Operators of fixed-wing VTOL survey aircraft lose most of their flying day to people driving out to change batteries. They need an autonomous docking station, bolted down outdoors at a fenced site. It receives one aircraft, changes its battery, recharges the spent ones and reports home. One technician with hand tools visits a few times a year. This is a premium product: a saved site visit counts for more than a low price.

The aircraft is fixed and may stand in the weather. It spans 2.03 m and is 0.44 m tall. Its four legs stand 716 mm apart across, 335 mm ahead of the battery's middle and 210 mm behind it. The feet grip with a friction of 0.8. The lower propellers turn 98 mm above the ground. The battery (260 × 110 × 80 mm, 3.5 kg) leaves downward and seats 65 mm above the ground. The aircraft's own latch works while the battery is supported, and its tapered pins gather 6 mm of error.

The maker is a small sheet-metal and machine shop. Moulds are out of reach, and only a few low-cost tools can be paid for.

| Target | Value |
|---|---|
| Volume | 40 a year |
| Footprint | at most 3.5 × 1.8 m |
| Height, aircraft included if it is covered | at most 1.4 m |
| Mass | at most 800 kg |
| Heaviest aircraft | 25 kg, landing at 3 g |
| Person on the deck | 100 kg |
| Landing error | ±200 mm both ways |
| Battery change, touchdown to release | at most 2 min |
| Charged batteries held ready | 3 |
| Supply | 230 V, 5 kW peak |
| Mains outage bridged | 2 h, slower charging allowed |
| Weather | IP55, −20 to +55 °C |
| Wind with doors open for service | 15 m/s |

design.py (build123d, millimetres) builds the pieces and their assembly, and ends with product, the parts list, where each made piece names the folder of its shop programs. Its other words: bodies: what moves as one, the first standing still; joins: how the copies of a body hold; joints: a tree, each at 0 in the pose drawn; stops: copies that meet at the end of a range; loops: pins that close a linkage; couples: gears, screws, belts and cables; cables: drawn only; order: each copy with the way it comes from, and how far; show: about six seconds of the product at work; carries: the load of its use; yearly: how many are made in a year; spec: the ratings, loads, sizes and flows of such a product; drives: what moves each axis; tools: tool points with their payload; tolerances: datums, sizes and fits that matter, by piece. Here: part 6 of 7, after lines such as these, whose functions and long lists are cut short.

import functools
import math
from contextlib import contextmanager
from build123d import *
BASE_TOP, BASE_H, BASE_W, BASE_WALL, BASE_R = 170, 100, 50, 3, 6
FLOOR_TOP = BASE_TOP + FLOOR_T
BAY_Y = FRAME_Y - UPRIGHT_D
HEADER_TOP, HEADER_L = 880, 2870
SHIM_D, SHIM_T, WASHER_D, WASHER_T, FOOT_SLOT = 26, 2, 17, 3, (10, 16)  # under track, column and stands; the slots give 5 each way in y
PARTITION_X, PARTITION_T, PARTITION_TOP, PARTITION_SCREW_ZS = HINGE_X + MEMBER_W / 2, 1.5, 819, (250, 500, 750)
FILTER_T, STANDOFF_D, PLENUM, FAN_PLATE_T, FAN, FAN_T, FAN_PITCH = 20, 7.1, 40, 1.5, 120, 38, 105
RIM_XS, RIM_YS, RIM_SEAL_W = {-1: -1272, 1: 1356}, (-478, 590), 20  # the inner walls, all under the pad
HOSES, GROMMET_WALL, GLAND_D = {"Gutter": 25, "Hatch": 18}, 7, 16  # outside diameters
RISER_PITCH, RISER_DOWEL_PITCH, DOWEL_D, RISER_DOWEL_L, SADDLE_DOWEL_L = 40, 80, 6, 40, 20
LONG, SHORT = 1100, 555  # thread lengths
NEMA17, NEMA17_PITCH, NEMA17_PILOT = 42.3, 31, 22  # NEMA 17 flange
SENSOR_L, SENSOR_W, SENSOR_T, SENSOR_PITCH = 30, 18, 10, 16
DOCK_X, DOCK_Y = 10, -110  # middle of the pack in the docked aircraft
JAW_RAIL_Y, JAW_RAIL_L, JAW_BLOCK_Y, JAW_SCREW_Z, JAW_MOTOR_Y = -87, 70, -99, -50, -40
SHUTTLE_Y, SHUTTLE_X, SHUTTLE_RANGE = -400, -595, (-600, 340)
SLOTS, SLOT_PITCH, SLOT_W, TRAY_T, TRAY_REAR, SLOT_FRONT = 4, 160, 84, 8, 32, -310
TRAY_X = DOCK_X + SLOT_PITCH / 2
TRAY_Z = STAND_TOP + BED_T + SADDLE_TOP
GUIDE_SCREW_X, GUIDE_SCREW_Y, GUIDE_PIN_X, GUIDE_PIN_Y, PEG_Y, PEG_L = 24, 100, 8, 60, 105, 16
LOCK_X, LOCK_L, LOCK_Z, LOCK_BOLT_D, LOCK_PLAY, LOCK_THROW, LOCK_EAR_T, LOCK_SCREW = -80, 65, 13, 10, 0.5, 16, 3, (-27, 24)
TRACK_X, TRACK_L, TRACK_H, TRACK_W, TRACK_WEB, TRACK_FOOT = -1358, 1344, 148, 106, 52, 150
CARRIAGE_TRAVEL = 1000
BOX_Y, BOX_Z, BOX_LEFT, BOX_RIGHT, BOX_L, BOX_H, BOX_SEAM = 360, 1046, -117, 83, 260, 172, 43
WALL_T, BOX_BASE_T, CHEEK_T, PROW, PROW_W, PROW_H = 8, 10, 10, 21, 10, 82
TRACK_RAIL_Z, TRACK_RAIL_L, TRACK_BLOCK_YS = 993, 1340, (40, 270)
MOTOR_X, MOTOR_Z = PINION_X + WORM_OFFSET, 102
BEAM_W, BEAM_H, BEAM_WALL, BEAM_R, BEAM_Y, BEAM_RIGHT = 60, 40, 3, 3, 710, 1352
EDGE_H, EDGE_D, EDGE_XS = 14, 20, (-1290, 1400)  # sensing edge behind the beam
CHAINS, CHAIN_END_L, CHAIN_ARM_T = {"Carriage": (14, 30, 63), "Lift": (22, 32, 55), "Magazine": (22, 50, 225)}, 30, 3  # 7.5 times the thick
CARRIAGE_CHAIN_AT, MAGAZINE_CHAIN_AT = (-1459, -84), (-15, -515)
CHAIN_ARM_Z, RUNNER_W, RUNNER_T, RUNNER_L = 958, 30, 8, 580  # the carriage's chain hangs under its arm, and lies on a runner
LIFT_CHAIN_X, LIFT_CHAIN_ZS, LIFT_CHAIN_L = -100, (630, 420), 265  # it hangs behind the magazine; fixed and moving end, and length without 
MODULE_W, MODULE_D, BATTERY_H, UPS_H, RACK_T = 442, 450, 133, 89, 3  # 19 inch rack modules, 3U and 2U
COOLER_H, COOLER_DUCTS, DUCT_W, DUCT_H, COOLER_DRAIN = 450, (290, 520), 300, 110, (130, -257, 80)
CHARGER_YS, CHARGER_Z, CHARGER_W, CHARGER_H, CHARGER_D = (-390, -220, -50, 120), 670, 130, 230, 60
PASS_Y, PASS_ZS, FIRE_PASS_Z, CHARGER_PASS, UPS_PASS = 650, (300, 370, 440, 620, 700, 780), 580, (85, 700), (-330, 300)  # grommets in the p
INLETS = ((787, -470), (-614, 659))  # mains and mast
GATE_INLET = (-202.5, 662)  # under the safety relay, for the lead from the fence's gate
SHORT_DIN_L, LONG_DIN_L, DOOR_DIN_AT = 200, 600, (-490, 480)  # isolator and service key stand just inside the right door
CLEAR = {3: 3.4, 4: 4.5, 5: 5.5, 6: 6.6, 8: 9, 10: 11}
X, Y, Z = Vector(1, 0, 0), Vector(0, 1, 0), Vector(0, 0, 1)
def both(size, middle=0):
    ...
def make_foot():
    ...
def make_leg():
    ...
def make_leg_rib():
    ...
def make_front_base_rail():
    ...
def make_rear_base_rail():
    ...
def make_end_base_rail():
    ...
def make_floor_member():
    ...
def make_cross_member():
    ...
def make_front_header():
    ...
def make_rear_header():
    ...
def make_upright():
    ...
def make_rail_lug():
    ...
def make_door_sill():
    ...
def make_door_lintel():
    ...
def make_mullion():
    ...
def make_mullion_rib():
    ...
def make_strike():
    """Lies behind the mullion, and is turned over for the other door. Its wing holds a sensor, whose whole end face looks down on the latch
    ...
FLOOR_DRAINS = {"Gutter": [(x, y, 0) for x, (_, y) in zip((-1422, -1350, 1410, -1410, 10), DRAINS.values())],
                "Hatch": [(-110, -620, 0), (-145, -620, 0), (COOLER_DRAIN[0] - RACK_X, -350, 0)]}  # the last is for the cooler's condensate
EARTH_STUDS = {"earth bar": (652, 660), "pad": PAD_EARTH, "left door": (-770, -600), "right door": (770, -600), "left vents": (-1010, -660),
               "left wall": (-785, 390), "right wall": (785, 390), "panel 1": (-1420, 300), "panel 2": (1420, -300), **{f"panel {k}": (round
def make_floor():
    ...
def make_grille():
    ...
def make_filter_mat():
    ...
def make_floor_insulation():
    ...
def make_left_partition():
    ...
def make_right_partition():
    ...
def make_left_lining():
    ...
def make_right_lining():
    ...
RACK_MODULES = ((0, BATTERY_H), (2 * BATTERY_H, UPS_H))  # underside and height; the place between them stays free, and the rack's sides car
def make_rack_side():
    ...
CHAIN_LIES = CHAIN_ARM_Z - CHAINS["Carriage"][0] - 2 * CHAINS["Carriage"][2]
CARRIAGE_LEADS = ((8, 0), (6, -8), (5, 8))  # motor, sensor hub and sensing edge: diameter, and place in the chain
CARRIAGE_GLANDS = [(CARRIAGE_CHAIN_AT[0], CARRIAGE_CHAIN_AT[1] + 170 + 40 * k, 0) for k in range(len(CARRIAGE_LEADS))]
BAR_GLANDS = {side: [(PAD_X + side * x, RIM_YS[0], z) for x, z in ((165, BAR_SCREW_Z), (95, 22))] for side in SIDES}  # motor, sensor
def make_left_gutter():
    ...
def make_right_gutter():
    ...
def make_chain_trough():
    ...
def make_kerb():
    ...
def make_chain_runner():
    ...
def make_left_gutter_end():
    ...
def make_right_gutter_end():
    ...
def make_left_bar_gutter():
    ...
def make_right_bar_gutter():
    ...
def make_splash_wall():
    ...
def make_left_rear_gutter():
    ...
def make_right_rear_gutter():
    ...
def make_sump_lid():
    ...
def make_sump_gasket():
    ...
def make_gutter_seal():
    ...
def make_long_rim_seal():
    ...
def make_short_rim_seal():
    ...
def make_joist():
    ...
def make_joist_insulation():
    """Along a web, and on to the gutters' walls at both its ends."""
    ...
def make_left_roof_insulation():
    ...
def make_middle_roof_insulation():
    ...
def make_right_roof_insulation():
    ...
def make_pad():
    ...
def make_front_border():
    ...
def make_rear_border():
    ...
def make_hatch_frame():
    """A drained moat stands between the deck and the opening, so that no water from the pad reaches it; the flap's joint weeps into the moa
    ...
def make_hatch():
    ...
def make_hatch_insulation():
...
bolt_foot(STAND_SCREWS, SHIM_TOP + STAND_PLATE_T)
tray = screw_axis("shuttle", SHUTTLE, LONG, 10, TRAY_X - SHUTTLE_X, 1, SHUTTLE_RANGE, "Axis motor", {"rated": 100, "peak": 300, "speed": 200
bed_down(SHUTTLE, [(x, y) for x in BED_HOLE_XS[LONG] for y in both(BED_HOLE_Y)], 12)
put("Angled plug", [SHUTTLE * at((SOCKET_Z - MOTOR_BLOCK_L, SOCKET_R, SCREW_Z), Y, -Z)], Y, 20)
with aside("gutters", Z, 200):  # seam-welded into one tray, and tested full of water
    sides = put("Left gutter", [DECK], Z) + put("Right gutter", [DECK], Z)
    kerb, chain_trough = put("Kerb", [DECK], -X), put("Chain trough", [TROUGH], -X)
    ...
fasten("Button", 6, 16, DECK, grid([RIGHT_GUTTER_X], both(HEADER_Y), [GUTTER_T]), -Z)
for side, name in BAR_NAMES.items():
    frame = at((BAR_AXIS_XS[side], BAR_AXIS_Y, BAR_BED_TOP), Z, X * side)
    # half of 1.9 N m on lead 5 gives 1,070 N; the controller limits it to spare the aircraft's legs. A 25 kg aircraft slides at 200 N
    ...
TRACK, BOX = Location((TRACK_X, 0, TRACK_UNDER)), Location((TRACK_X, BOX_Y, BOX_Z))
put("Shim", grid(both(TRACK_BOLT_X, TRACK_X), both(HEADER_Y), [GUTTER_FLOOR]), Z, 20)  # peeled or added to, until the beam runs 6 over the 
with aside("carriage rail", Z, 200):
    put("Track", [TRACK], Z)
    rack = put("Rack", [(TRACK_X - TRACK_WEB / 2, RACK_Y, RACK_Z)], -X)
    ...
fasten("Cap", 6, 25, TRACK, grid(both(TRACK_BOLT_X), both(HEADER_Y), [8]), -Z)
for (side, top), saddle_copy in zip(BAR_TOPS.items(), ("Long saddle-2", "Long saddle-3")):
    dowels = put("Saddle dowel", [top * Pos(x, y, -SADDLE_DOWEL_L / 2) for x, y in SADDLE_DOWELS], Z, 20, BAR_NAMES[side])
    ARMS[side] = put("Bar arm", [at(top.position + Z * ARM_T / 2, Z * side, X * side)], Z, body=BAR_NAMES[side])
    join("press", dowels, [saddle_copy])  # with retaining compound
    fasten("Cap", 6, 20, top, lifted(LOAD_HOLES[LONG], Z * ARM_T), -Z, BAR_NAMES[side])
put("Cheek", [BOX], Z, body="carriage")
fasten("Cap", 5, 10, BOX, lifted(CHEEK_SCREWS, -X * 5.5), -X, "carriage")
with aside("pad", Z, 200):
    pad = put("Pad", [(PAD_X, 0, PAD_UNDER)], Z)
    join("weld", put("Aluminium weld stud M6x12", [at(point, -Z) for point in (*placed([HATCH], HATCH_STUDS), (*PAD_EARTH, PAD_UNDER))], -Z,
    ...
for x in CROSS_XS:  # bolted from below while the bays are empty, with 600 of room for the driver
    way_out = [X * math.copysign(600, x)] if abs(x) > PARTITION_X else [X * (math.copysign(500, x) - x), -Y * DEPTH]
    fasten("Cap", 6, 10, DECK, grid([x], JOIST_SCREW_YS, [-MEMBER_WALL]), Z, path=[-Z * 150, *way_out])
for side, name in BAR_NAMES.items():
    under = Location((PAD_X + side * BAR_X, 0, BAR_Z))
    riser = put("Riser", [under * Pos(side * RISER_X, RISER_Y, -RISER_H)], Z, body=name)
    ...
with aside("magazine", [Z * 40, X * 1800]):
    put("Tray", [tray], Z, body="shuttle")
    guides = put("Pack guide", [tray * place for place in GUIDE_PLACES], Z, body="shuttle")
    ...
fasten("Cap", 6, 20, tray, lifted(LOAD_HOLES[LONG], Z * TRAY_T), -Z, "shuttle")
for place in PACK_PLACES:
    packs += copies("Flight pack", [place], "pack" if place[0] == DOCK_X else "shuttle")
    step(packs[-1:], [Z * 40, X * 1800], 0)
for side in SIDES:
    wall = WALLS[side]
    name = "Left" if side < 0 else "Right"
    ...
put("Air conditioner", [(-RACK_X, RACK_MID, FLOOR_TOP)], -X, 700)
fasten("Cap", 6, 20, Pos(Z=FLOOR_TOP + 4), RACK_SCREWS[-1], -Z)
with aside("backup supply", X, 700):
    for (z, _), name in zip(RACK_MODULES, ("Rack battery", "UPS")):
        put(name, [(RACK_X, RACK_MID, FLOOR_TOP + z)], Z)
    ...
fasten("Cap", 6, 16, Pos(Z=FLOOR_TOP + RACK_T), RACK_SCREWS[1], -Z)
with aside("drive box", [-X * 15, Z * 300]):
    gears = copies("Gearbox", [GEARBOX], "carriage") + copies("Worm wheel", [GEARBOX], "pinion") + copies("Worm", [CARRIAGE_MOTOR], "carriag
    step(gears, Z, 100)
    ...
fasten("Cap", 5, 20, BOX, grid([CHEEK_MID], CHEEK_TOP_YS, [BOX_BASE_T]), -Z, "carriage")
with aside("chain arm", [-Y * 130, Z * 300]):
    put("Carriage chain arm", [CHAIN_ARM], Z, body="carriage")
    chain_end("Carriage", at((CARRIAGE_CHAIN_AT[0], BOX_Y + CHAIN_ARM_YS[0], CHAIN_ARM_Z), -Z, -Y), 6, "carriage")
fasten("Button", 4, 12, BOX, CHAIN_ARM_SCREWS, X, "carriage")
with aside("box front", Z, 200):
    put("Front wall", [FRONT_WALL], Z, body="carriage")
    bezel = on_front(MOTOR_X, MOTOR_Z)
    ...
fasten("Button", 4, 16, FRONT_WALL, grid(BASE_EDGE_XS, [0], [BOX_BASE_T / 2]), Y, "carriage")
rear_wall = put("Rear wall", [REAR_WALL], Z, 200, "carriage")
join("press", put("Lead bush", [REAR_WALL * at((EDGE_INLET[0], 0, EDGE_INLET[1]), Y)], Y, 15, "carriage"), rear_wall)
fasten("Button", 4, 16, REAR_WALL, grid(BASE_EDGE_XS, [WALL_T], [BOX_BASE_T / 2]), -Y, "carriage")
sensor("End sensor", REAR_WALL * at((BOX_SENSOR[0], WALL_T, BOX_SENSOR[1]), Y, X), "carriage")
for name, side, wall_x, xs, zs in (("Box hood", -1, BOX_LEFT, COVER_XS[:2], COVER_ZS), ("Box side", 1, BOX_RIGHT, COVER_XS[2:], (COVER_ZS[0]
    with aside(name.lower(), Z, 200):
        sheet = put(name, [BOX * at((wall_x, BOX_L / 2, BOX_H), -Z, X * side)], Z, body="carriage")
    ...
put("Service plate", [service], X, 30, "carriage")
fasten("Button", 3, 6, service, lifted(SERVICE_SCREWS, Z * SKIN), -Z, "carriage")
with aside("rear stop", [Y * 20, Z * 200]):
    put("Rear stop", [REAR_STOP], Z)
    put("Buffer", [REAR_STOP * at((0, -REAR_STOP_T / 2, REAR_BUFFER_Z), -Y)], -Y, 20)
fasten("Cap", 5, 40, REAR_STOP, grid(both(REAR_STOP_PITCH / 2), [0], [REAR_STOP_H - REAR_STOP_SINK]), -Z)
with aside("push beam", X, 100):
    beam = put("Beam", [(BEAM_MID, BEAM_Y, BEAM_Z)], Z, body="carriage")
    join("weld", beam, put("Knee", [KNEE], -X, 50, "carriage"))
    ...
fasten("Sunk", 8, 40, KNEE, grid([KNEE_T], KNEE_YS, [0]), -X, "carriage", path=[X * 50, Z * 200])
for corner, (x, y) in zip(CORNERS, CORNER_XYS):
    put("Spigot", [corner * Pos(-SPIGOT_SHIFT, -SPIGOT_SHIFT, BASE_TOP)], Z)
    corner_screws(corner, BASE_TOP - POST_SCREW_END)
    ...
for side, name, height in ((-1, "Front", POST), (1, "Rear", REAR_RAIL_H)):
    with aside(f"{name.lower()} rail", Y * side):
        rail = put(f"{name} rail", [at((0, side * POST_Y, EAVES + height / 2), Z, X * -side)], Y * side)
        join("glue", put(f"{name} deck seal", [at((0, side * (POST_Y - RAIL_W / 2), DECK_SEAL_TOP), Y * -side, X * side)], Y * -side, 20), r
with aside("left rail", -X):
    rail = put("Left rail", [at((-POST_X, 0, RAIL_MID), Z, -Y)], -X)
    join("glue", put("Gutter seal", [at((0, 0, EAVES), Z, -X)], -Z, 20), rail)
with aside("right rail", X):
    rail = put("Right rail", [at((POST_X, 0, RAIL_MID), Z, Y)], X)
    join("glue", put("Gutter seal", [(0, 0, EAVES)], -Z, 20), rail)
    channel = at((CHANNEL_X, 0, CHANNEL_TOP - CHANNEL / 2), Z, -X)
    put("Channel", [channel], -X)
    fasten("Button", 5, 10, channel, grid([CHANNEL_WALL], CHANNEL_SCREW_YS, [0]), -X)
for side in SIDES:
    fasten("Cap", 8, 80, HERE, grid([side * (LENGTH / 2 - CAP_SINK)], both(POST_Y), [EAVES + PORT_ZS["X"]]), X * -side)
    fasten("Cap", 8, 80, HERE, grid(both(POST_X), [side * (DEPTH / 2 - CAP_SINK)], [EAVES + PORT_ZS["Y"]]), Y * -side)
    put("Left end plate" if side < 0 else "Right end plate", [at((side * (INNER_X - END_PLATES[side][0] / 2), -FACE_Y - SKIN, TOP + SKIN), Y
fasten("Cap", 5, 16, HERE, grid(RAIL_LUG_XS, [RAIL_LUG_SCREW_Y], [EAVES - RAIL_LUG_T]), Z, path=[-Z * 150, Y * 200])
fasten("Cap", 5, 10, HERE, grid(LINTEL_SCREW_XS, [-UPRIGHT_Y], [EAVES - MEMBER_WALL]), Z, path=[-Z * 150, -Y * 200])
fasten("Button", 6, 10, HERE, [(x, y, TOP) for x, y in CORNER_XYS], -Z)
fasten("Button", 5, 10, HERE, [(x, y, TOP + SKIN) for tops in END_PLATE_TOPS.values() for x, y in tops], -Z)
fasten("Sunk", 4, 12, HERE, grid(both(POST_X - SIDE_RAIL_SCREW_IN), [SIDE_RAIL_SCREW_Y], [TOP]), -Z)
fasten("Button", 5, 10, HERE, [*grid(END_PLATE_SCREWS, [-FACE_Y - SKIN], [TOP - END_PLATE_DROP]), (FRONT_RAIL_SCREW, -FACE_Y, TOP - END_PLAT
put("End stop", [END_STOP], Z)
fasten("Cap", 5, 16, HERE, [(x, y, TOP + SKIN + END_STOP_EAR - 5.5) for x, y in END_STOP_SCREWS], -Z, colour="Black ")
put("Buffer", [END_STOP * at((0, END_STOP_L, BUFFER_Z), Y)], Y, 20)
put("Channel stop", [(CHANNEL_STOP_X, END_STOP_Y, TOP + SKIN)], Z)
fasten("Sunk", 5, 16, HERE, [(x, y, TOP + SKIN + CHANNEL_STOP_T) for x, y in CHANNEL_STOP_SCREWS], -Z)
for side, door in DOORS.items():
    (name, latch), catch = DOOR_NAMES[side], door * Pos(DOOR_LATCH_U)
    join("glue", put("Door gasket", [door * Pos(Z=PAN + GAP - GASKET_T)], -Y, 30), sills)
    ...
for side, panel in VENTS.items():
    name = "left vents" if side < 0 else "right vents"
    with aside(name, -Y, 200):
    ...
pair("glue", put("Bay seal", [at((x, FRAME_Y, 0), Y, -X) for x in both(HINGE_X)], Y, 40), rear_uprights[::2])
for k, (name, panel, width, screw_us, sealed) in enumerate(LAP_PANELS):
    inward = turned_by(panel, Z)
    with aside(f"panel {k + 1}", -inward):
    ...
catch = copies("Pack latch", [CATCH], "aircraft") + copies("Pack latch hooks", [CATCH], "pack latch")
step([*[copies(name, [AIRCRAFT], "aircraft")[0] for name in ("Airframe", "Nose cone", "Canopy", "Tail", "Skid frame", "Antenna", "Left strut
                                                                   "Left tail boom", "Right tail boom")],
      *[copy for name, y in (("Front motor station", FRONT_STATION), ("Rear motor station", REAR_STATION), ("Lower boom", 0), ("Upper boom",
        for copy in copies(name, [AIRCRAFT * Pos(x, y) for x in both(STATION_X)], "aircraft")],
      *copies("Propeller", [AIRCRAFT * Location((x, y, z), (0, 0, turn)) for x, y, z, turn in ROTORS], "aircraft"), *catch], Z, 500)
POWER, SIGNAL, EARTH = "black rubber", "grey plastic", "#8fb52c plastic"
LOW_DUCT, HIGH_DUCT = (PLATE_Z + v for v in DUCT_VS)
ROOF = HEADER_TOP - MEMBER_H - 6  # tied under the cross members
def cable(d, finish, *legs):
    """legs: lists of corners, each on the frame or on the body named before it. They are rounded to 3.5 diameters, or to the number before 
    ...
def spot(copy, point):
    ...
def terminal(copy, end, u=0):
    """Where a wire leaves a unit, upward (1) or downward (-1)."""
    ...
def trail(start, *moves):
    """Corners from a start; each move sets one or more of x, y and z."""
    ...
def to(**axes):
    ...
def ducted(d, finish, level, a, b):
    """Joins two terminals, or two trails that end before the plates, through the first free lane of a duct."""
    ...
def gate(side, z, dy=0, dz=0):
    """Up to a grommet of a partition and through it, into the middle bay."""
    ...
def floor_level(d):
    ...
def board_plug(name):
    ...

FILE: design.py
# Supply rails
#   230 V, 22 A on 6 mm2: floor gland, isolator, 32 A main breaker, surge arrester, transfer switch (mains or the 3 kW UPS), a selective 300 mA device that recloses itself,
#       then four 16 A breakers, each with its own 30 mA trip, so that a leak puts out one circuit only:
#       1 by contactor 4 the four 750 W chargers (2.5 mm2), 2 the air conditioner, 3 the drive supply, 4 the control supply (1.5 mm2 each); breaker 5, alike, feeds the UPS from the arrester
#       The UPS's output goes through the isolator's other two poles, and the isolator's auxiliary contact shuts the inverter down
#   48 V, 12.5 A on 1.5 mm2: drive supply, contactors 1 and 2 in series, five axis drivers and the servo driver; two axes move at a time, 11 A at most
#   24 V, 14.6 A: control supply, buffer, fused terminal group, then controller 8 W, computer 45 W, interlock board 90 W, safety relay and coils 15 W;
#       by contactors 1 and 2 in series the hatch driver, 70 W, and the board's rail for the brakes, the hatch lock and the coils of contactors 3 and 4
#       With no 230 V at all, the buffer keeps computer, modem, controller and fire protection alive for 90 minutes, and tells the computer
#   50.4 V, 15 A a charger on 2.5 mm2, with a data core: to its slot of the magazine; the fourth has a second, isolated output that goes by contactor 3 to the lift's contacts,
#       and a second data input from the lift's other two contacts
# Drives, each on one hybrid cable with its encoder and brake cores
#   axis driver 1 carriage motor and brake, 2 shuttle, 3 left bar, 4 right bar (2.8 A each on 0.75 mm2), 5 gripper (1.7 A); servo driver lift and brake (1.5 mm2); hatch driver hatch
#   The interlock board switches both brakes, the two fans, contactors 3 and 4, the two fire units and the hatch lock, and reads the two smoke sensors, which are one zone;
#       smoke stops the fans and all charging, and then sets off both units
# Inputs
#   motion controller: the bars' sensors, the hatch's open sensor, the lock's two contacts (bolt out, flap shut), the service key, the carriage's sensor hub (two end sensors, lamp, camera);
#       by the terminal group, home sensors of lift and shuttle, jaw sensor and pack sensor
#   mission computer: one bus to transfer switch, UPS and chargers, which report each pack's charge and temperature; on the mains it lets three chargers run at most, and on the UPS one, slowed to 0.3 kW, 2.15 kW in all;
#       the mast's lead reaches it through a surge protector, which is earthed to the floor beside the lead's gland
#   safety relay: three stop buttons, the beam's sensing edge, both door sensors, the gate's switch and its reset button, and the axes' encoder signals from the controller. It has a coil and a feedback lead to each of contactors 1 and 2,
#       which cut every drive, set the brakes and end charging. The service key bridges the door sensors and the gate's switch only while the enabling button is held and no axis passes 30 mm/s
# Earth: the supply's earth core and the arrester go to the earth bar. From it a lead goes to the UPS and on to its battery, one to the chargers in turn, one each to the air conditioner
#   and both supplies, and one to the welded frame; from there a lead goes to each door, panel and partition, and to the pad
cable(14, POWER, [(*INLETS[0], 0), terminal("Main isolator-1", -1)])
for d, u, top, x, unit in ((13, 0, 610, 772, ("Main breaker-1", 1)), (10, -22, 570, 757, ("Transfer switch-1", 1, 24))):
    ducted(d, POWER, HIGH_DUCT, trail(terminal("Main isolator-1", 1, u), to(z=top), to(y=-350 + u), to(z=FLOOR_TOP + 100), to(x=x, y=-150, z=floor_level(d) + 10), to(y=PASS_Y + 20)), terminal(*unit))
for d, finish, y, u, shift in ((10, POWER, -150, -22, 3), (4, SIGNAL, -190, 30, -5)):
    pole = terminal("Main isolator-1", -1, u)
    cable(d, finish, trail(spot("UPS-1", (-MODULE_D / 2, y, UPS_H / 2)), to(x=862 + shift), to(z=400), to(x=885, y=UPS_PASS[0] + shift, z=UPS_PASS[1]), to(x=760 + 3 * shift), to(y=pole.Y),
                           to(x=pole.X, z=380), to(z=pole.Z)))

for d, finish, start, x, unit in ((4, SIGNAL, terminal("Service key switch-1", -1, -4), 730, ("Safety relay-1", -1, 16)), (4, SIGNAL, terminal("Service key switch-1", -1, 4), 722, ("Motion controller-1", -1, -32)),
                                  (5, "yellow plastic", spot("Enabling switch-1", (22, -58, 32)), 738, ("Safety relay-1", -1, -16))):
    plug = terminal(*unit)
    way_up = (to(y=BAY_Y + 15), to(z=LOW_DUCT), to(y=plug.Y)) if plug.Z > LOW_DUCT else (to(y=plug.Y),)
    cable(d, finish, trail(start, to(z=260), to(x=x, z=floor_level(d) + 10), to(y=x - 280), to(x=plug.X), *way_up, to(z=plug.Z)))
mast = terminal("Mast protector-1", -1, 8)
cable(10, SIGNAL, trail((*INLETS[1], 0), to(z=245), to(x=mast.X, y=mast.Y), to(z=mast.Z)))  # from the weather and antenna mast
gate_plug = terminal("Safety relay-1", -1)
cable(5, "yellow plastic", trail((*GATE_INLET, 0), to(z=230), to(x=gate_plug.X, y=gate_plug.Y, z=290), to(z=gate_plug.Z)))  # from the gate's switch and its reset button
for level, a, b in ((LOW_DUCT, ("Main breaker-1", -1, 0), ("Surge arrester-1", -1, -4)), (HIGH_DUCT, ("Surge arrester-1", 1, 8), ("Transfer switch-1", 1, -20)),
                    (HIGH_DUCT, ("Surge arrester-1", 1, -8), ("Circuit breaker-5", 1, 0)), (LOW_DUCT, ("Transfer switch-1", -1, 0), ("Residual current device-1", -1, 0)),
                    *[(HIGH_DUCT, ("Residual current device-1", 1, 13 - 5 * k), (f"Circuit breaker-{k}", 1, 0)) for k in range(1, 5)]):
    for colour, u in (("brown plastic", -4), ("blue plastic", 4)):  # live and neutral, single cores of 6 mm2
        ducted(5, colour, level, terminal(*a[:2], a[2] + u), terminal(*b[:2], b[2] + u))
for d, finish, level, a, b in (
        (10, POWER, LOW_DUCT, ("Circuit breaker-1", -1), ("Contactor-4", -1)),
        (8, POWER, LOW_DUCT, ("Circuit breaker-3", -1), ("Drive supply-1", 1, 30)), (8, POWER, LOW_DUCT, ("Circuit breaker-4", -1), ("Control supply-1", 1, 42)),
        (7, POWER, LOW_DUCT, ("Drive supply-1", 1, 0), ("Contactor-1", -1)), (7, POWER, HIGH_DUCT, ("Contactor-1", 1), ("Contactor-2", 1)),
        (7, POWER, LOW_DUCT, ("Contactor-2", -1), ("Servo driver-1", -1, 12)), (7, POWER, LOW_DUCT, ("Servo driver-1", -1, 4), ("Axis driver-5", -1, 10)),
        *[(7, POWER, LOW_DUCT, (f"Axis driver-{k + 1}", -1, 3), (f"Axis driver-{k}", -1, 10)) for k in range(1, 5)],
        (7, POWER, LOW_DUCT, ("Control supply-1", 1, -18), ("Control buffer-1", 1, -20)), (4, SIGNAL, LOW_DUCT, ("Control buffer-1", 1, 0), ("Mission computer-1", 1, 25)),
        (7, POWER, LOW_DUCT, ("Control buffer-1", 1, 20), ("Terminal group-1", 1, 30)), (5, POWER, LOW_DUCT, ("Terminal group-1", 1, 22), ("Contactor-1", -1, -14)),
        (5, POWER, HIGH_DUCT, ("Contactor-1", 1, -14), ("Contactor-2", 1, -14)), (5, POWER, LOW_DUCT, ("Contactor-2", -1, -16), ("Hatch driver-1", -1)),
        (4, POWER, LOW_DUCT, ("Terminal group-1", 1, 14), ("Motion controller-1", -1, 40)), (4, SIGNAL, LOW_DUCT, ("Terminal group-1", 1, 6), ("Motion controller-1", -1, 25)),
        (4, POWER, LOW_DUCT, ("Terminal group-1", 1, -4), ("Mission computer-1", 1, 40)), (4, POWER, LOW_DUCT, ("Terminal group-1", 1, -14), ("Safety relay-1", 1, 18)),
        (5, SIGNAL, LOW_DUCT, ("Motion controller-1", -1, -40), ("Mission computer-1", 1, 10)), (5, SIGNAL, LOW_DUCT, ("Motion controller-1", -1, -10), ("Safety relay-1", 1, -18)),
        *[(5, SIGNAL, LOW_DUCT, ("Safety relay-1", 1, 6 * k - 1), (f"Contactor-{k}", -1, 14)) for k in (1, 2)],
        (4, SIGNAL, LOW_DUCT, ("Mission computer-1", 1, -10), ("Transfer switch-1", -1, -28)), (8, SIGNAL, LOW_DUCT, ("Mast protector-1", 1), ("Mission computer-1", 1, -41)),
        (4, SIGNAL, HIGH_DUCT, ("Motion controller-1", 1, -40), ("Hatch driver-1", 1, 10)), (4, SIGNAL, HIGH_DUCT, ("Hatch driver-1", 1, 4), ("Servo driver-1", 1, 10)),
        (4, SIGNAL, HIGH_DUCT, ("Servo driver-1", 1, 4), ("Axis driver-5", 1, 10)),
        *[(4, SIGNAL, HIGH_DUCT, (f"Axis driver-{k + 1}", 1, 4), (f"Axis driver-{k}", 1, 10)) for k in range(1, 5)]):
    ducted(d, finish, level, terminal(*a), terminal(*b))
for plug, unit in (("supply", ("Terminal group-1", 1, -26)), ("supply", ("Contactor-1", -1, -7)), ("supply", ("Contactor-2", -1, -9)),
                   ("controller", ("Motion controller-1", -1, -25)), ("carriage brake", ("Axis driver-1", -1, -4)),
                   ("lift brake", ("Servo driver-1", -1, -3)), ("contactor", ("Contactor-3", -1, -16)), ("chargers", ("Contactor-4", -1, -16))):
    ducted(4, SIGNAL, LOW_DUCT, board_plug(plug), terminal(*unit))

# Backup supply, chargers and climate
for d, finish, y, z, unit in ((10, POWER, 170, PASS_ZS[0], ("Circuit breaker-5", -1)), (4, SIGNAL, 130, PASS_ZS[1], ("Transfer switch-1", -1, -20))):
    ducted(d, finish, LOW_DUCT, trail(spot("UPS-1", (-MODULE_D / 2, y, UPS_H / 2 + y / 2 - 75)), to(x=862), to(y=300), to(x=890, y=430, z=z), *gate(1, z)), terminal(*unit))
for y in (110, 150):
    posts = [spot(copy, (MODULE_D / 2 + 18, y, h / 2)) for copy, (_, h) in zip(("Rack battery-1", "UPS-1"), RACK_MODULES)]
    for a, b in zip(posts, posts[1:]):
        cable(10, POWER if y < 130 else "red plastic", [a + Z * 5, a + Z * 5 + X * 42, b - Z * 5 + X * 42, b - Z * 5])
for k in range(1, SLOTS):
    for d, finish, u, drop in ((10, POWER, 10, 45), (4, EARTH, 24, 33), (4, SIGNAL, 36, 22)):
        a, b = terminal(f"Charger-{k}", -1, u), terminal(f"Charger-{k + 1}", -1, -u)
        cable(d, finish, [a, a - Vector(drop / 2, 0, drop), b - Vector(drop / 2, 0, drop), b])
for d, finish, end, u, turn, z, level, unit in ((10, POWER, -1, 10, 532, PASS_ZS[3], HIGH_DUCT, ("Contactor-4", 1)), (10, POWER, 1, 30, 850, PASS_ZS[4], HIGH_DUCT, ("Contactor-3", 1)),
                                                (4, SIGNAL, -1, 36, 545, PASS_ZS[5], HIGH_DUCT, ("Transfer switch-1", 1, 2))):
    ducted(d, finish, level, trail(terminal(f"Charger-{SLOTS}", end, u), to(z=turn), to(y=300), to(y=500, z=z), *gate(1, z)), terminal(*unit))
for d, finish, y, z, unit in ((8, POWER, 150, PASS_ZS[3], ("Circuit breaker-2", -1)), (4, SIGNAL, 190, PASS_ZS[2], ("Mission computer-1", 1, -30))):
    ducted(d, finish, LOW_DUCT, trail((-1000, y, FLOOR_TOP + COOLER_H), to(z=690 - y / 10), to(y=320), to(x=-900, y=450, z=z), *gate(-1, z)), terminal(*unit))

# Fans, stop buttons, smoke and fire
low, high = sorted((spot(f"Fan-{k}", (FAN / 2 - 1.5, 0, FAN_T)) for k in (1, 2)), key=lambda point: point.Z)
cable(4, POWER, trail(low + Z * 6, to(y=low.Y + 20), to(z=high.Z), to(y=high.Y)))
ducted(4, POWER, LOW_DUCT, trail(low - Z * 6, to(y=-580), to(x=PARTITION_X + 10, z=PASS_ZS[2] - 4), to(y=400), to(x=PARTITION_X + 32, y=480), *gate(1, PASS_ZS[2], -3, -4)), board_plug("fans"))
for side, z in ((-1, PASS_ZS[4]), (1, PASS_ZS[2])):
    ducted(5, "yellow plastic", LOW_DUCT, trail(spot(f"Stop button-{(side + 3) // 2}", (0, 0, -47)), to(x=side * 1400), to(x=side * 1380, z=660), to(x=side * 940, y=500 if side < 0 else 330),
                                                to(x=side * 915, y=PASS_Y + 3, z=z + 4), to(x=side * (PARTITION_X - 65))), terminal("Safety relay-1", 1, -7 + 4 * side))
for copy, point, moves, x, plug in (("Smoke sensor-1", (0, -26, 28), (to(z=610), to(y=500)), -790, "smoke"), ("Fire unit-1", (0, -44, 46), (to(z=660), to(y=490)), -775, "fire")):
    ducted(4, "red plastic", LOW_DUCT, trail(spot(copy, point), *moves, to(x=x, y=540), to(z=ROOF - 10), to(y=PASS_Y + 16)), board_plug(plug))
for copy, point, moves, shift, plug in (("Smoke sensor-2", (0, -26, 28), (to(z=FIRE_PASS_Z + 4),), 4, "smoke"),
                                        ("Fire unit-2", (0, 44, 46), (to(y=-520), to(x=PARTITION_X + 10, z=500), to(y=380), to(x=PARTITION_X + 32, y=480, z=FIRE_PASS_Z - 4)), -4, "fire")):
    ducted(4, "red plastic", LOW_DUCT, trail(spot(copy, point), *moves, *gate(1, FIRE_PASS_Z, shift, shift)), board_plug(plug))

# Deck: bars and hatch
for k, (side, x) in enumerate(((-1, -182), (1, 266))):
    driver, plug, ((motor_x, _, _), (gland, _, z)) = terminal(f"Axis driver-{3 + k}", 1, -7), terminal("Motion controller-1", 1, 20 * k), BAR_GLANDS[side]
    cable(8, POWER, 25, trail(spot(f"Angled plug-{2 + k}", (ELBOW_L, 0, ELBOW_H)), to(x=motor_x), to(y=-425), to(z=ROOF), to(x=x), to(y=490 + 12 * k), to(x=driver.X), to(y=driver.Y), to(z=driver.Z)))
    along = trail(spot(f"Bar sensor-{1 + k}", (side * SENSOR_L / 2, 0, 5)), to(y=RIM_YS[0] - 8), to(z=BAR_BED_TOP + 4), to(x=gland + side * 85), to(x=gland + side * 35, y=-510, z=HEADER_TOP + z), to(x=gland))
    cable(5, SIGNAL, along, trail((gland, -433, HEADER_TOP + z), to(z=ROOF - 10), to(x=x + 10), to(y=540 + 8 * k), to(x=plug.X), to(y=plug.Y), to(z=plug.Z)))
driver, plug = terminal("Hatch driver-1", 1, -7), terminal("Motion controller-1", 1, 40)
cable(6, POWER, trail(spot("Hatch motor-1", HATCH_MOTOR_END), to(z=785), to(x=240), to(y=-250, z=ROOF), to(y=520), to(x=driver.X), to(y=driver.Y), to(z=driver.Z)))
cable(4, SIGNAL, trail(spot("Hatch sensor-1", (0, SENSOR_W / 2, 5)), to(x=172), to(z=900), to(x=230, z=ROOF - 10), to(y=556), to(x=plug.X), to(y=plug.Y), to(z=plug.Z)))
for finish, u, x, end in ((POWER, -6, -160, board_plug("hatch lock")), (SIGNAL, 6, -168, terminal("Motion controller-1", -1, 0))):
    ducted(4, finish, LOW_DUCT, trail(spot("Hatch lock-1", (-LOCK_L, u, LOCK_Z)), to(x=x), to(z=ROOF + 12), to(y=500), to(y=570, z=ROOF - 10), to(y=PASS_Y + 16)), end)


def chain_run(start, way, end, length):
    """An energy chain's corners: out along the floor, and back over itself to the moving end."""
    radius = (end.Z - start.Z) / 2
    tip = start + way * ((length + (end - start).dot(way)) / 2 + radius)
    return [start], radius, [tip], [tip + Z * 2 * radius], 0, [end]


# Carriage: an energy chain in its trough, under the left rail
inlet, (height, width, _) = (BOX * Pos(*BOX_INLET)).position, CHAINS["Carriage"]
hub = lambda end, u: spot("Sensor hub-1", (u, end * 23, UNITS["Sensor hub"][2] + 10))
rest, upper = CHAIN_LIES + height / 2, CHAIN_ARM_Z - height / 2


def carriage_run(x):
    *run, end = chain_run(Vector(x, CARRIAGE_CHAIN_AT[1], rest), -Y, Vector(x, BOX_Y + CHAIN_ARM_YS[0], upper), CARRIAGE_TRAVEL / 2 + 20)
    return *run, "carriage", end


for x in both((width - height) / 2, CARRIAGE_CHAIN_AT[0]):
    cable(height, "black plastic", *carriage_run(x))
to_plates = [trail(terminal("Axis driver-1", 1, -7), to(z=PASS_ZS[5])), trail(terminal("Motion controller-1", 1, -20), to(z=PASS_ZS[5] + 3.5)),
             trail(terminal("Safety relay-1", 1, -1), to(z=440), to(y=BAY_Y + 20, z=470), to(z=PASS_ZS[5] - 3.5))]
for k, ((d, shift), (x, y, _), finish, start, dy, inside) in enumerate(zip(CARRIAGE_LEADS, CARRIAGE_GLANDS, (POWER, SIGNAL, "yellow plastic"), to_plates, (-4.5, 3, 3), (
        (to(z=BOX_Z + 45), to(x=TRACK_X - 5, y=BOX_Y + 70), to(x=TRACK_X + 50, y=BOX_Y + 33), to(z=BOX_Z + MOTOR_Z), to(x=TRACK_X + MOTOR_X + SOCKET_R)),
        (to(z=BOX_Z + 64), to(x=hub(-1, -9).X, y=hub(-1, -9).Y), to(z=hub(-1, -9).Z)),
        (to(z=BOX_Z + EDGE_INLET[1]), to(x=TRACK_X - 10), to(x=TRACK_X + EDGE_INLET[0], y=BOX_Y + 205), to(y=BOX_Y + BOX_L + 15), to(x=KNEE_X - 5, y=BEAM_Y - 25, z=BOX_Z + 4),
         to(y=BEAM_Y + 5), to(x=EDGE_XS[0] + 8, y=BEAM_Y + (BEAM_W + EDGE_D) / 2), to(z=BOX_Z - BEAM_H + EDGE_H))))):
    fixed = trail(start[-1], to(x=start[-1].X - 52 - 2 * shift, y=PASS_Y + dy), to(x=-1300 - shift * 3), to(y=y, z=765), to(x=x), to(z=rest + 40 + 12 * k), to(y=30), to(x=x - shift, y=-35, z=rest))
    cable(d, finish, start[:-1], fixed, *carriage_run(x - shift), trail((x - shift, inlet.Y - 34 + shift, upper), to(x=inlet.X, y=inlet.Y + shift), *inside))
for end, u, copy, way in ((-1, 0, "End sensor-1", 1), (1, -6, "End sensor-2", -1), (-1, 9, "Pad camera-1", 1)):
    port, back = hub(end, u), spot(copy, (0, 0, 0))
    cable(3, SIGNAL, "carriage", trail(port, to(z=max(back.Z, port.Z + 16)), to(x=back.X, y=back.Y + way * 45 * (1 - (end > 0) / 3), z=back.Z), to(y=back.Y)))
lamp = spot("Status lamp-1", (0, 0, -16))
cable(3, SIGNAL, "carriage", trail(hub(1, 6), to(z=lamp.Z), to(x=lamp.X, y=lamp.Y + 40), to(y=lamp.Y)))

# Exchanger: along the floor, and by an energy chain each to the lift and to the magazine
shuttle_motor, lift_motor = spot("Angled plug-1", (ELBOW_L, 0, ELBOW_H)), spot("Lift servo-1", (32, 0, -117))
cable(8, POWER, trail(terminal("Axis driver-2", -1, -7), to(z=floor_level(8)), to(y=0), to(x=shuttle_motor.X, y=-200), to(y=shuttle_motor.Y), to(z=shuttle_motor.Z)))
cable(8, POWER, trail(terminal("Servo driver-1", -1, -11), to(z=floor_level(8)), to(y=lift_motor.Y), to(x=-200), to(x=-100, z=lift_motor.Z), to(x=lift_motor.X)))
for k, moves in enumerate(((to(x=-68), to(z=270), to(x=-130)), (to(y=-300),))):
    plug = terminal("Terminal group-1", -1, -10 * k)
    cable(4, SIGNAL, trail(spot(f"Home sensor-{k + 1}", (SENSOR_L / 2, 5, 5)), *moves, to(z=floor_level(4)), to(y=350 + 10 * k), to(x=plug.X, y=430), to(y=plug.Y), to(z=plug.Z)))
for k, way in ((1, 1), (2, -1)):
    start, plug = spot(f"Door sensor-{k}", (SENSOR_L / 2, 0, 5)), terminal("Safety relay-1", -1, 6 * way)
    cable(4, SIGNAL, trail(start, to(z=ROOF - 18), to(y=-650 - 4 * way), to(x=-250 - 4 * way), to(y=480), to(z=floor_level(4)), to(x=plug.X, y=540), to(y=plug.Y), to(z=plug.Z)))
height, width, radius = CHAINS["Lift"]


def lift_run(x, outward=0):
    """Down from the column, and up to the lift."""
    middle, half = LIFT_FOOT_Y + height / 2 + radius, radius + outward
    low = (sum(LIFT_CHAIN_ZS) - LIFT_CHAIN_L) / 2 - half
    return [(x, middle + half, LIFT_CHAIN_ZS[0])], half, [(x, middle + half, low)], "lift", [(x, middle - half, low)], 0, [(x, middle - half, LIFT_CHAIN_ZS[1])]


def from_contactor(u):
    start = terminal("Contactor-3", -1, u)
    return trail(start, to(z=550), to(x=start.X + 30, y=BAY_Y, z=480))


for x in both((width - height) / 2, LIFT_CHAIN_X):
    cable(height, "black plastic", *lift_run(x))
pins = [spot(f"Contact pin-{k}", (0, 0, -20)) for k in range(1, 5)]
pack_data = trail(terminal(f"Charger-{SLOTS}", 1, -30), to(z=825), to(y=CHARGER_YS[-1] + CHARGER_PASS[0] + 6.5), to(z=CHARGER_PASS[1]), to(x=783))
LIFT_LEADS = [(6, POWER, [terminal("Axis driver-5", -1, -7)], spot("Jaw motor-1", (0, -NEMA17 / 2 - 6, -35))), (5, "red plastic", from_contactor(-6), pins[0]), (5, POWER, from_contactor(6), pins[2]),
              (4, SIGNAL, pack_data, pins[1]),
              *[(3, SIGNAL, [terminal("Terminal group-1", -1, u)], spot(f"{name} sensor-1", (*port, 5))) for name, u, port in (("Jaw", 12, (-SENSOR_L / 2, 0)), ("Pack", 22, (SENSOR_L / 2, -4)))]]
for k, (d, finish, start, end) in enumerate(LIFT_LEADS):
    (row, inner), x = divmod(k, 2), LIFT_CHAIN_X + 8 - 8 * (k // 2)
    run = lift_run(x, 4 - 8 * inner)
    fixed = trail(start[-1], to(z=floor_level(d)), to(y=310 + 8 * k), to(x=x), to(y=240 + 8 * inner), to(z=LIFT_CHAIN_ZS[0] + 60 + 8 * inner), to(y=run[0][0][1]))
    last = (to(y=end.Y + 14), to(z=end.Z), to(x=end.X, y=end.Y)) if d == 3 else (to(y=end.Y + 45), to(x=end.X, y=end.Y), to(z=end.Z))
    cable(d, finish, start[:-1], fixed, *run, trail((*run[-1][0][:2], LIFT_CHAIN_ZS[1] + 56 + 8 * row), to(x=DOCK_X - 31 + 7 * inner), *last))
cable(2, SIGNAL, "lift", trail(pins[1] - Z * 30, to(x=pins[3].X, z=pins[3].Z - 15), to(z=pins[3].Z)))  # the data cable's second core
height = CHAINS["Magazine"][0]
for k in range(SLOTS):
    lane, end = MAGAZINE_CHAIN_AT[1] + 11 * (1.5 - k), spot("Magazine terminals-1", (0, 60 * k + 110, UNITS["Magazine terminals"][2]))
    *lower, upper, straight, last = chain_run(Vector(MAGAZINE_CHAIN_AT[0], lane, FLOOR_TOP + height / 2), -X, Vector(TRAY_X + MAGAZINE_CHAIN_END[0], lane, TRAY_Z + TRAY_T - height / 2), (SHUTTLE_RANGE[1] - SHUTTLE_RANGE[0]) / 2 + 70)
    if k in (1, 2):
        cable(height, "black plastic", *[[point + Y * 6.5 * (3 - 2 * k) for point in leg] if isinstance(leg, list) else leg for leg in (*lower, "shuttle", upper, straight, last)])
    fixed = trail(terminal(f"Charger-{k + 1}", 1), to(z=825), to(y=CHARGER_YS[k] + CHARGER_PASS[0]), to(z=CHARGER_PASS[1]), to(x=795), to(z=300), to(x=640 + 12 * k, z=floor_level(10)), to(y=lane),
                  to(x=MAGAZINE_CHAIN_AT[0] + 150), to(x=MAGAZINE_CHAIN_AT[0] + 80, z=FLOOR_TOP + height / 2))
    cable(10, POWER, fixed, *lower, "shuttle", upper, straight, last, trail((end.X, lane, last[0].Z), to(z=end.Z + 45), to(y=end.Y), to(z=end.Z)))
for k, place in enumerate(GUIDE_PLACES):
    outward = turned_by(place, X).X
    pins = sorted(placed([tray * place], lifted(GUIDE_PINS, -Z * 20)), key=lambda pin: pin.Y)
    power = POWER if k % 2 else "red plastic"
    for pin, d, finish, shift in zip(pins, (3.5, 2, 3.5), (power, SIGNAL, power), (0, -3, 4)):
        sidestep = (to(x=pin.X + shift * outward, y=pin.Y - 45),) if shift else ()
        cable(d, finish, "shuttle", trail(pin, to(z=pin.Z - 14), *sidestep, to(y=SHUTTLE_Y + TERMINALS_Y), to(z=TRAY_Z + TRAY_T)))

# Earth
FLOOR_STUDS = {name: (*stud, FLOOR_TOP + 8) for name, stud in EARTH_STUDS.items()}
x, y, z = FLOOR_STUDS["panel 3"]
cable(5, EARTH, trail(terminal("Mast protector-1", -1, -8), to(z=290), to(y=y), to(z=220), to(x=x), to(z=z)))
core, arrester = spot("Earth bar-1", (-30, -7, 4)), spot("Earth bar-1", (30, 7, 4))
cable(5, EARTH, trail(spot("Cable gland-1", (-6, 0, 32)), to(z=235), to(x=742), to(z=floor_level(5)), to(y=500), to(x=core.X, y=560), to(y=core.Y), to(z=core.Z)))
cable(5, EARTH, trail(terminal("Surge arrester-1", -1, 12), to(z=420), to(x=arrester.X, y=arrester.Y, z=350), to(z=arrester.Z)))
cable(5, EARTH, trail(spot("Earth bar-1", (45, -7, 4)), to(z=FLOOR_TOP + 70), to(y=EARTH_STUDS["earth bar"][1]), to(z=FLOOR_TOP + 8)))
case = lambda copy, y, z: spot(copy, (-MODULE_D / 2, y, z))
for u, unit in ((-45, trail(case("UPS-1", 200, 20), to(x=872), to(y=310), to(x=895, y=430, z=PASS_ZS[1] + 4), *gate(1, PASS_ZS[1], 4, 4))),
                (-15, trail(terminal(f"Charger-{SLOTS}", -1, 24), to(z=538), to(y=310), to(y=510, z=PASS_ZS[5] - 4), *gate(1, PASS_ZS[5], 4, -4))),
                (0, trail((-1000, 110, FLOOR_TOP + COOLER_H), to(z=685), to(y=330), to(x=-900, y=460, z=PASS_ZS[2] + 4), *gate(-1, PASS_ZS[2], 4, 4))),
                (15, terminal("Drive supply-1", 1, 40)), (60, terminal("Control supply-1", 1, 12))):
    ducted(4, EARTH, LOW_DUCT, unit, trail(spot("Earth bar-1", (u, 7, 4)), to(z=345), to(y=PASS_Y, z=400)))
a, b = case("Rack battery-1", 60, BATTERY_H - 25), case("UPS-1", 60, 25)
cable(4, EARTH, [a, a - X * 25, b - X * 25, b])
for name, stud in STUDS.items():
    start, side = FLOOR_STUDS[name], math.copysign(1, stud.X)
    if name == "pad":
        cable(4, EARTH, trail(start, to(z=stud.Z)))
    elif name.endswith("door"):
        cable(4, EARTH, trail(start, to(z=stud.Z - 60)), name, trail((stud.X - side * 20, -660, stud.Z), to(y=stud.Y), to(x=stud.X)))
    elif name.endswith("vents"):
        cable(4, EARTH, trail(start, to(z=stud.Z), to(x=stud.X + side * 60), to(y=stud.Y), to(x=stud.X)))
    else:
        moves = [to(y=stud.Y), to(x=stud.X)]
        cable(4, EARTH, trail(start, to(z=stud.Z), *(moves[::-1] if stud.Y > BAY_Y else moves)))

# Drain hoses through the floor: from the gutters, from the hatch's moat, and from the cooler
HOSE_END = BASE_TOP - BASE_H + 5
for k, outlet in enumerate(FLOOR_DRAINS["Gutter"], 1):
    start = spot(f"Gutter hose tail-{k}", (0, 0, TAIL_L))
    bends = (to(z=680), to(x=outlet[0], z=450)) if start.X != outlet[0] else ()
    cable(HOSES["Gutter"], "clear", trail(start, *bends, to(z=HOSE_END)))
for k, (x, y, _) in enumerate(FLOOR_DRAINS["Hatch"][:2], 1):
    cable(HOSES["Hatch"], "clear", trail(spot(f"Hatch hose tail-{k}", (0, 0, TAIL_L)), to(z=865), to(x=x, y=-420, z=795), to(y=y, z=765), to(z=HOSE_END)))
cable(HOSES["Hatch"], "clear", trail(spot("Air conditioner-1", COOLER_DRAIN), to(y=FLOOR_DRAINS["Hatch"][2][1]), to(z=HOSE_END)))

def set_out(name, piece):
    return [place * piece for place in PLACES[name]]


if __name__ == "__main__":
    assembly = Compound(children=[
        *set_out("Foot", make_foot()),  # Foot
        *set_out("Leg", make_leg()),  # Leg
        *set_out("Leg rib", make_leg_rib()),  # Leg rib
        *set_out("Front base rail", make_front_base_rail()),  # Front base rail
        *set_out("Rear base rail", make_rear_base_rail()),  # Rear base rail
        *set_out("End base rail", make_end_base_rail()),  # End base rail
        *set_out("Floor member", make_floor_member()),  # Floor member
        *set_out("Floor", make_floor()),  # Floor
        *set_out("Upright", make_upright()),  # Upright
        *set_out("Rail lug", make_rail_lug()),  # Rail lug
        *set_out("Door sill", make_door_sill()),  # Door sill
        *set_out("Door lintel", make_door_lintel()),  # Door lintel
        *set_out("Mullion", make_mullion()),  # Mullion
        *set_out("Mullion rib", make_mullion_rib()),  # Mullion rib
        *set_out("Front header", make_front_header()),  # Front header
        *set_out("Rear header", make_rear_header()),  # Rear header
        *set_out("Cross member", make_cross_member()),  # Cross member
        *set_out("Rivet nut M5", make_rivet_nut(5)),  # Rivet nut M5
        *set_out("Rivet nut M6", make_rivet_nut(6)),  # Rivet nut M6
        *set_out("Filter mat", make_filter_mat()),  # Filter mat
        *set_out("Spacer sleeve", make_sleeve(18, CLEAR[5], FILTER_T)),  # Spacer sleeve
        *set_out("Grille", make_grille()),  # Grille
        *set_out("Grommet", make_grommet(HOSES["Hatch"])),  # Grommet
        *set_out("Hose grommet", make_grommet(HOSES["Gutter"])),  # Hose grommet
        *set_out("Drain plug", make_drain_plug()),  # Drain plug
        *set_out("Magazine chain end", make_chain_end("Magazine")),  # Magazine chain end
        *set_out("Earth stud", make_earth_stud()),  # Earth stud
        *set_out("Flange nut M5", make_flange_nut(5)),  # Flange nut M5
        *set_out("Cable gland", make_gland(32, 36, 10, 32, 17)),  # Cable gland
        *set_out("Gland nut", make_ring_nut(32, 36, 6)),  # Gland nut
        *set_out("Floor insulation", make_floor_insulation()),  # Floor insulation
        *set_out("Strike", make_strike()),  # Strike
        *set_out("Door sensor", make_sensor()),  # Door sensor
        *set_out("Pillar", make_pillar()),  # Pillar
        *set_out("Control plate", make_control_plate()),  # Control plate
        *set_out("Axis driver", make_unit("Axis driver")),  # Axis driver
        *set_out("Servo driver", make_unit("Servo driver")),  # Servo driver
        *set_out("Hatch driver", make_unit("Hatch driver")),  # Hatch driver
        *set_out("Motion controller", make_unit("Motion controller")),  # Motion controller
        *set_out("Mission computer", make_unit("Mission computer")),  # Mission computer
        *set_out("Mast protector", make_unit("Mast protector")),  # Mast protector
        *set_out("Cable duct", make_duct()),  # Cable duct
        *set_out("Short DIN rail", make_din_rail(SHORT_DIN_L)),  # Short DIN rail
        *set_out("Safety relay", make_din_unit(*DIN_UNITS["Safety relay"][:2])),  # Safety relay
        *set_out("Terminal group", make_din_unit(*DIN_UNITS["Terminal group"][:2])),  # Terminal group
        *set_out("Standoff", make_sleeve(4.2, 3, STANDOFF_H)),  # Standoff
        *set_out("Interlock board", make_interlock_board()),  # Interlock board
        *set_out("Power plate", make_power_plate()),  # Power plate
        *set_out("Drive supply", make_unit("Drive supply")),  # Drive supply
        *set_out("Control supply", make_unit("Control supply")),  # Control supply
        *set_out("Control buffer", make_unit("Control buffer")),  # Control buffer
        *set_out("Long DIN rail", make_din_rail(LONG_DIN_L)),  # Long DIN rail
        *set_out("Main breaker", make_din_unit(*DIN_UNITS["Main breaker"][:2])),  # Main breaker
        *set_out("Surge arrester", make_din_unit(*DIN_UNITS["Surge arrester"][:2])),  # Surge arrester
        *set_out("Residual current device", make_din_unit(*DIN_UNITS["Residual current device"][:2])),  # Residual current device
        *set_out("Transfer switch", make_din_unit(*DIN_UNITS["Transfer switch"][:2])),  # Transfer switch
        *set_out("Circuit breaker", make_din_unit(*DIN_UNITS["Circuit breaker"][:2])),  # Circuit breaker
        *set_out("Contactor", make_din_unit(*DIN_UNITS["Contactor"][:2])),  # Contactor
        *set_out("Earth bar", make_earth_bar()),  # Earth bar
        *set_out("Shim", make_sleeve(SHIM_D, CLEAR[6], SHIM_T)),  # Shim
        *set_out("Column foot", make_column_foot()),  # Column foot
        *set_out("Column", make_column()),  # Column
        *set_out("Chain lug", make_chain_lug()),  # Chain lug
        *set_out("Lift chain end", make_chain_end("Lift")),  # Lift chain end
        *set_out("Thick washer", make_sleeve(WASHER_D, 6.4, WASHER_T)),  # Thick washer
        *set_out("Short bed", make_short_bed()),  # Short bed
        *set_out("Short guide rail", make_profile_rail(15, guide_length(SHORT))),  # Short guide rail
        *set_out("Guide block", make_rail_block(15)),  # Guide block
        *set_out("Motor block", make_motor_block()),  # Motor block
        *set_out("Bearing 6001 inner ring", make_bearing_ring(6001, inner=True)),  # Bearing 6001 inner ring
        *set_out("Bearing 6001 outer ring", make_bearing_ring(6001, inner=False)),  # Bearing 6001 outer ring
        *set_out("Retainer", make_retainer()),  # Retainer
        *set_out("Home sensor", make_sensor()),  # Home sensor
        *set_out("Lift ball screw", make_ball_screw(SHORT)),  # Lift ball screw
        *set_out("Lift ball nut", make_ball_nut()),  # Lift ball nut
        *set_out("Short saddle", make_short_saddle()),  # Short saddle
        *set_out("Lock nut", make_lock_nut()),  # Lock nut
        *set_out("Coupling", make_coupling()),  # Coupling
        *set_out("End block", make_end_block()),  # End block
        *set_out("Buffer", make_buffer()),  # Buffer
        *set_out("Bearing 6000 inner ring", make_bearing_ring(6000, inner=True)),  # Bearing 6000 inner ring
        *set_out("Bearing 6000 outer ring", make_bearing_ring(6000, inner=False)),  # Bearing 6000 outer ring
        *set_out("Lift servo", make_motor(76, 30)),  # Lift servo
        *set_out("Lift servo shaft", make_motor_shaft()),  # Lift servo shaft
        *set_out("Lift table", make_lift_table()),  # Lift table
        *set_out("Cone peg", make_cone_peg()),  # Cone peg
        *set_out("Jaw rail", make_profile_rail(12, JAW_RAIL_L)),  # Jaw rail
        *set_out("Jaw sensor", make_sensor()),  # Jaw sensor
        *set_out("Pack sensor", make_sensor()),  # Pack sensor
        *set_out("Jaw block", make_rail_block(12)),  # Jaw block
        *set_out("Moving jaw", make_moving_jaw()),  # Moving jaw
        *set_out("Jaw hook", make_jaw_hook()),  # Jaw hook
        *set_out("Jaw motor", make_jaw_motor()),  # Jaw motor
        *set_out("Jaw screw", make_jaw_screw()),  # Jaw screw
        *set_out("Jaw bracket", make_jaw_bracket()),  # Jaw bracket
        *set_out("Jaw nut", make_jaw_nut()),  # Jaw nut
        *set_out("Fixed jaw", make_fixed_jaw()),  # Fixed jaw
        *set_out("Contact block", make_contact_block()),  # Contact block
        *set_out("Contact pin", make_contact_pin()),  # Contact pin
        *set_out("Lift arm", make_lift_arm()),  # Lift arm
        *set_out("Lift foot", make_lift_foot()),  # Lift foot
        *set_out("Lift chain arm", make_lift_chain_arm()),  # Lift chain arm
        *set_out("Stand foot", make_stand_foot()),  # Stand foot
        *set_out("Stand", make_stand()),  # Stand
        *set_out("Stand head", make_stand_head()),  # Stand head
        *set_out("Long bed", make_long_bed()),  # Long bed
        *set_out("Long guide rail", make_profile_rail(15, guide_length(LONG))),  # Long guide rail
        *set_out("Shuttle ball screw", make_ball_screw(LONG)),  # Shuttle ball screw
        *set_out("Shuttle ball nut", make_ball_nut()),  # Shuttle ball nut
        *set_out("Long saddle", make_long_saddle()),  # Long saddle
        *set_out("Axis motor", make_motor(76, 0)),  # Axis motor
        *set_out("Axis motor shaft", make_motor_shaft()),  # Axis motor shaft
        *set_out("Tray", make_tray()),  # Tray
        *set_out("Pack guide", make_pack_guide()),  # Pack guide
        *set_out("Key peg", make_dowel(PEG_L)),  # Key peg
        *set_out("Magazine terminals", make_unit("Magazine terminals")),  # Magazine terminals
        *set_out("Magazine chain arm", make_magazine_chain_arm()),  # Magazine chain arm
        *set_out("Flight pack", make_pack()),  # Flight pack
        *set_out("Left partition", make_left_partition()),  # Left partition
        *set_out("Clinch nut M4", make_clinch_nut(4)),  # Clinch nut M4
        *set_out("Fire unit", make_fire_unit()),  # Fire unit
        *set_out("Smoke sensor", make_smoke_sensor()),  # Smoke sensor
        *set_out("Left lining", make_left_lining()),  # Left lining
        *set_out("Right partition", make_right_partition()),  # Right partition
        *set_out("Charger", make_unit("Charger")),  # Charger
        *set_out("Enabling switch", make_enabling_switch()),  # Enabling switch
        *set_out("Main isolator", make_din_unit(*DIN_UNITS["Main isolator"][:2])),  # Main isolator
        *set_out("Service key switch", make_din_unit(*DIN_UNITS["Service key switch"][:2])),  # Service key switch
        *set_out("Right lining", make_right_lining()),  # Right lining
        *set_out("Air conditioner", make_cooler()),  # Air conditioner
        *set_out("Rack battery", make_rack_module(BATTERY_H)),  # Rack battery
        *set_out("UPS", make_rack_module(UPS_H)),  # UPS
        *set_out("Rack side", make_rack_side()),  # Rack side
        *set_out("Left gutter", make_left_gutter()),  # Left gutter
        *set_out("Kerb", make_kerb()),  # Kerb
        *set_out("Chain trough", make_chain_trough()),  # Chain trough
        *set_out("Chain runner", make_chain_runner()),  # Chain runner
        *set_out("Gutter seal", make_gutter_seal()),  # Gutter seal
        *set_out("Right gutter", make_right_gutter()),  # Right gutter
        *set_out("Left bar gutter", make_left_bar_gutter()),  # Left bar gutter
        *set_out("Right bar gutter", make_right_bar_gutter()),  # Right bar gutter
        *set_out("Left rear gutter", make_left_rear_gutter()),  # Left rear gutter
        *set_out("Right rear gutter", make_right_rear_gutter()),  # Right rear gutter
        *set_out("Left gutter end", make_left_gutter_end()),  # Left gutter end
        *set_out("Right gutter end", make_right_gutter_end()),  # Right gutter end
        *set_out("Splash wall", make_splash_wall()),  # Splash wall
        *set_out("Gutter hose tail", make_hose_tail("Gutter")),  # Gutter hose tail
        *set_out("Stainless weld stud M5x12", make_weld_stud(5, 12)),  # Stainless weld stud M5x12
        *set_out("Carriage chain end", make_chain_end("Carriage")),  # Carriage chain end
        *set_out("Small gland", make_gland(GLAND_D, 20, 8, 24, 8)),  # Small gland
        *set_out("Small gland nut", make_ring_nut(GLAND_D, 20, 4)),  # Small gland nut
        *set_out("Sump lid", make_sump_lid()),  # Sump lid
        *set_out("Sump gasket", make_sump_gasket()),  # Sump gasket
        *set_out("Bar guide rail", make_profile_rail(15, guide_length(LONG))),  # Bar guide rail
        *set_out("Bar guide block", make_rail_block(15)),  # Bar guide block
        *set_out("Bar sensor", make_sensor()),  # Bar sensor
        *set_out("Bar ball screw", make_ball_screw(LONG)),  # Bar ball screw
        *set_out("Bar ball nut", make_ball_nut()),  # Bar ball nut
        *set_out("Angled plug", make_angled_plug()),  # Angled plug
        *set_out("Track", make_track()),  # Track
        *set_out("Rack", make_rack()),  # Rack
        *set_out("Carriage guide rail", make_profile_rail(20, TRACK_RAIL_L)),  # Carriage guide rail
        *set_out("Carriage block", make_rail_block(20)),  # Carriage block
        *set_out("Saddle dowel", make_dowel(SADDLE_DOWEL_L)),  # Saddle dowel
        *set_out("Bar arm", make_bar_arm()),  # Bar arm
        *set_out("Cheek", make_cheek()),  # Cheek
        *set_out("Pad", make_pad()),  # Pad
        *set_out("Aluminium weld stud M6x12", make_weld_stud(6, 12)),  # Aluminium weld stud M6x12
        *set_out("Stay stud", make_earth_stud()),  # Stay stud
        *set_out("Joist", make_joist()),  # Joist
        *set_out("Joist insulation", make_joist_insulation()),  # Joist insulation
        *set_out("Clinch nut M6", make_clinch_nut(6)),  # Clinch nut M6
        *set_out("Front border", make_front_border()),  # Front border
        *set_out("Rear border", make_rear_border()),  # Rear border
        *set_out("Long rim seal", make_long_rim_seal()),  # Long rim seal
        *set_out("Short rim seal", make_short_rim_seal()),  # Short rim seal
        *set_out("Hatch frame", make_hatch_frame()),  # Hatch frame
        *set_out("Hatch hose tail", make_hose_tail("Hatch")),  # Hatch hose tail
        *set_out("Hatch sensor", make_sensor()),  # Hatch sensor
        *set_out("Hatch gasket", make_hatch_seal()),  # Hatch gasket
        *set_out("Hatch", make_hatch()),  # Hatch
        *set_out("Hatch insulation", make_hatch_insulation()),  # Hatch insulation
        *set_out("Hatch keeper", make_hatch_keeper()),  # Hatch keeper
        *set_out("Hatch lug", make_hatch_lug()),  # Hatch lug
        *set_out("Hatch shaft", make_hatch_shaft()),  # Hatch shaft
        *set_out("Spring pin", make_spring_pin()),  # Spring pin
        *set_out("Hatch spacer", make_hatch_spacer()),  # Hatch spacer
        *set_out("Hatch hanger", make_hatch_hanger()),  # Hatch hanger
        *set_out("Bush", make_bush()),  # Bush
        *set_out("Hatch lock", make_hatch_lock()),  # Hatch lock
        *set_out("Hatch lock bolt", make_hatch_lock_bolt()),  # Hatch lock bolt
        *set_out("Flange nut M6", make_flange_nut(6)),  # Flange nut M6
        *set_out("Hatch motor", make_hatch_motor()),  # Hatch motor
        *set_out("Hatch motor hub", make_hatch_motor_hub()),  # Hatch motor hub
        *set_out("Left roof insulation", make_left_roof_insulation()),  # Left roof insulation
        *set_out("Middle roof insulation", make_middle_roof_insulation()),  # Middle roof insulation
        *set_out("Right roof insulation", make_right_roof_insulation()),  # Right roof insulation
        *set_out("Riser", make_riser()),  # Riser
        *set_out("Bar", make_bar()),  # Bar
        *set_out("Glide", make_glide()),  # Glide
        *set_out("Riser dowel", make_dowel(RISER_DOWEL_L)),  # Riser dowel
        *set_out("Gearbox", make_gearbox()),  # Gearbox
        *set_out("Worm wheel", make_worm_wheel()),  # Worm wheel
        *set_out("Worm", make_worm()),  # Worm
        *set_out("Carriage motor", make_motor(76, 30)),  # Carriage motor
        *set_out("Carriage motor shaft", make_motor_shaft()),  # Carriage motor shaft
        *set_out("Gearbox stand", make_gearbox_stand()),  # Gearbox stand
        *set_out("Pinion shaft", make_pinion_shaft()),  # Pinion shaft
        *set_out("Bearing 6002 inner ring", make_bearing_ring(6002, inner=True)),  # Bearing 6002 inner ring
        *set_out("Bearing 6002 outer ring", make_bearing_ring(6002, inner=False)),  # Bearing 6002 outer ring
        *set_out("Shaft spacer", make_shaft_spacer()),  # Shaft spacer
        *set_out("Key 4x4", make_key(*KEYS[0][:2])),  # Key 4x4
        *set_out("Key 5x5", make_key(*KEYS[1][:2])),  # Key 5x5
        *set_out("Shaft washer", make_sleeve(20, CLEAR[4], 3)),  # Shaft washer
        *set_out("Box base", make_box_base()),  # Box base
        *set_out("Cable bush", make_cable_bush(BOX_INLET_D, BOX_BASE_T, CARRIAGE_LEADS)),  # Cable bush
        *set_out("Pinion", make_pinion()),  # Pinion
        *set_out("Sensor hub", make_unit("Sensor hub")),  # Sensor hub
        *set_out("Guard", make_guard()),  # Guard
        *set_out("Carriage chain arm", make_carriage_chain_arm()),  # Carriage chain arm
        *set_out("Front wall", make_front_wall()),  # Front wall
        *set_out("Bezel", make_bezel()),  # Bezel
        *set_out("Motor plug", make_motor_plug()),  # Motor plug
        *set_out("Status lamp", make_lamp()),  # Status lamp
        *set_out("Pad camera", make_camera()),  # Pad camera
        *set_out("Port lid", make_port_lid()),  # Port lid
        *set_out("End sensor", make_sensor()),  # End sensor
        *set_out("Box vent", make_box_vent()),  # Box vent
        *set_out("Box clip", make_box_clip()),  # Box clip
        *set_out("Rear wall", make_rear_wall()),  # Rear wall
        *set_out("Lead bush", make_cable_bush(EDGE_INLET_D, WALL_T, [(CARRIAGE_LEADS[-1][0], 0)])),  # Lead bush
        *set_out("Box hood", make_box_hood()),  # Box hood
        *set_out("Roof strip", make_roof_strip()),  # Roof strip

        *set_out("Box side", make_box_side()),  # Box side
        *set_out("Roof plug", make_roof_plug()),  # Roof plug
        *set_out("Clinch nut M3", make_clinch_nut(3)),  # Clinch nut M3
        *set_out("Service plate", make_service_plate()),  # Service plate
        *set_out("Rear stop", make_rear_stop()),  # Rear stop
        *set_out("Beam", make_beam()),  # Beam
        *set_out("Knee", make_knee()),  # Knee
        *set_out("Shoe", make_shoe()),  # Shoe
        *set_out("Sensing edge", make_sensing_edge()),  # Sensing edge
        *set_out("Roller stud", make_roller_stud()),  # Roller stud
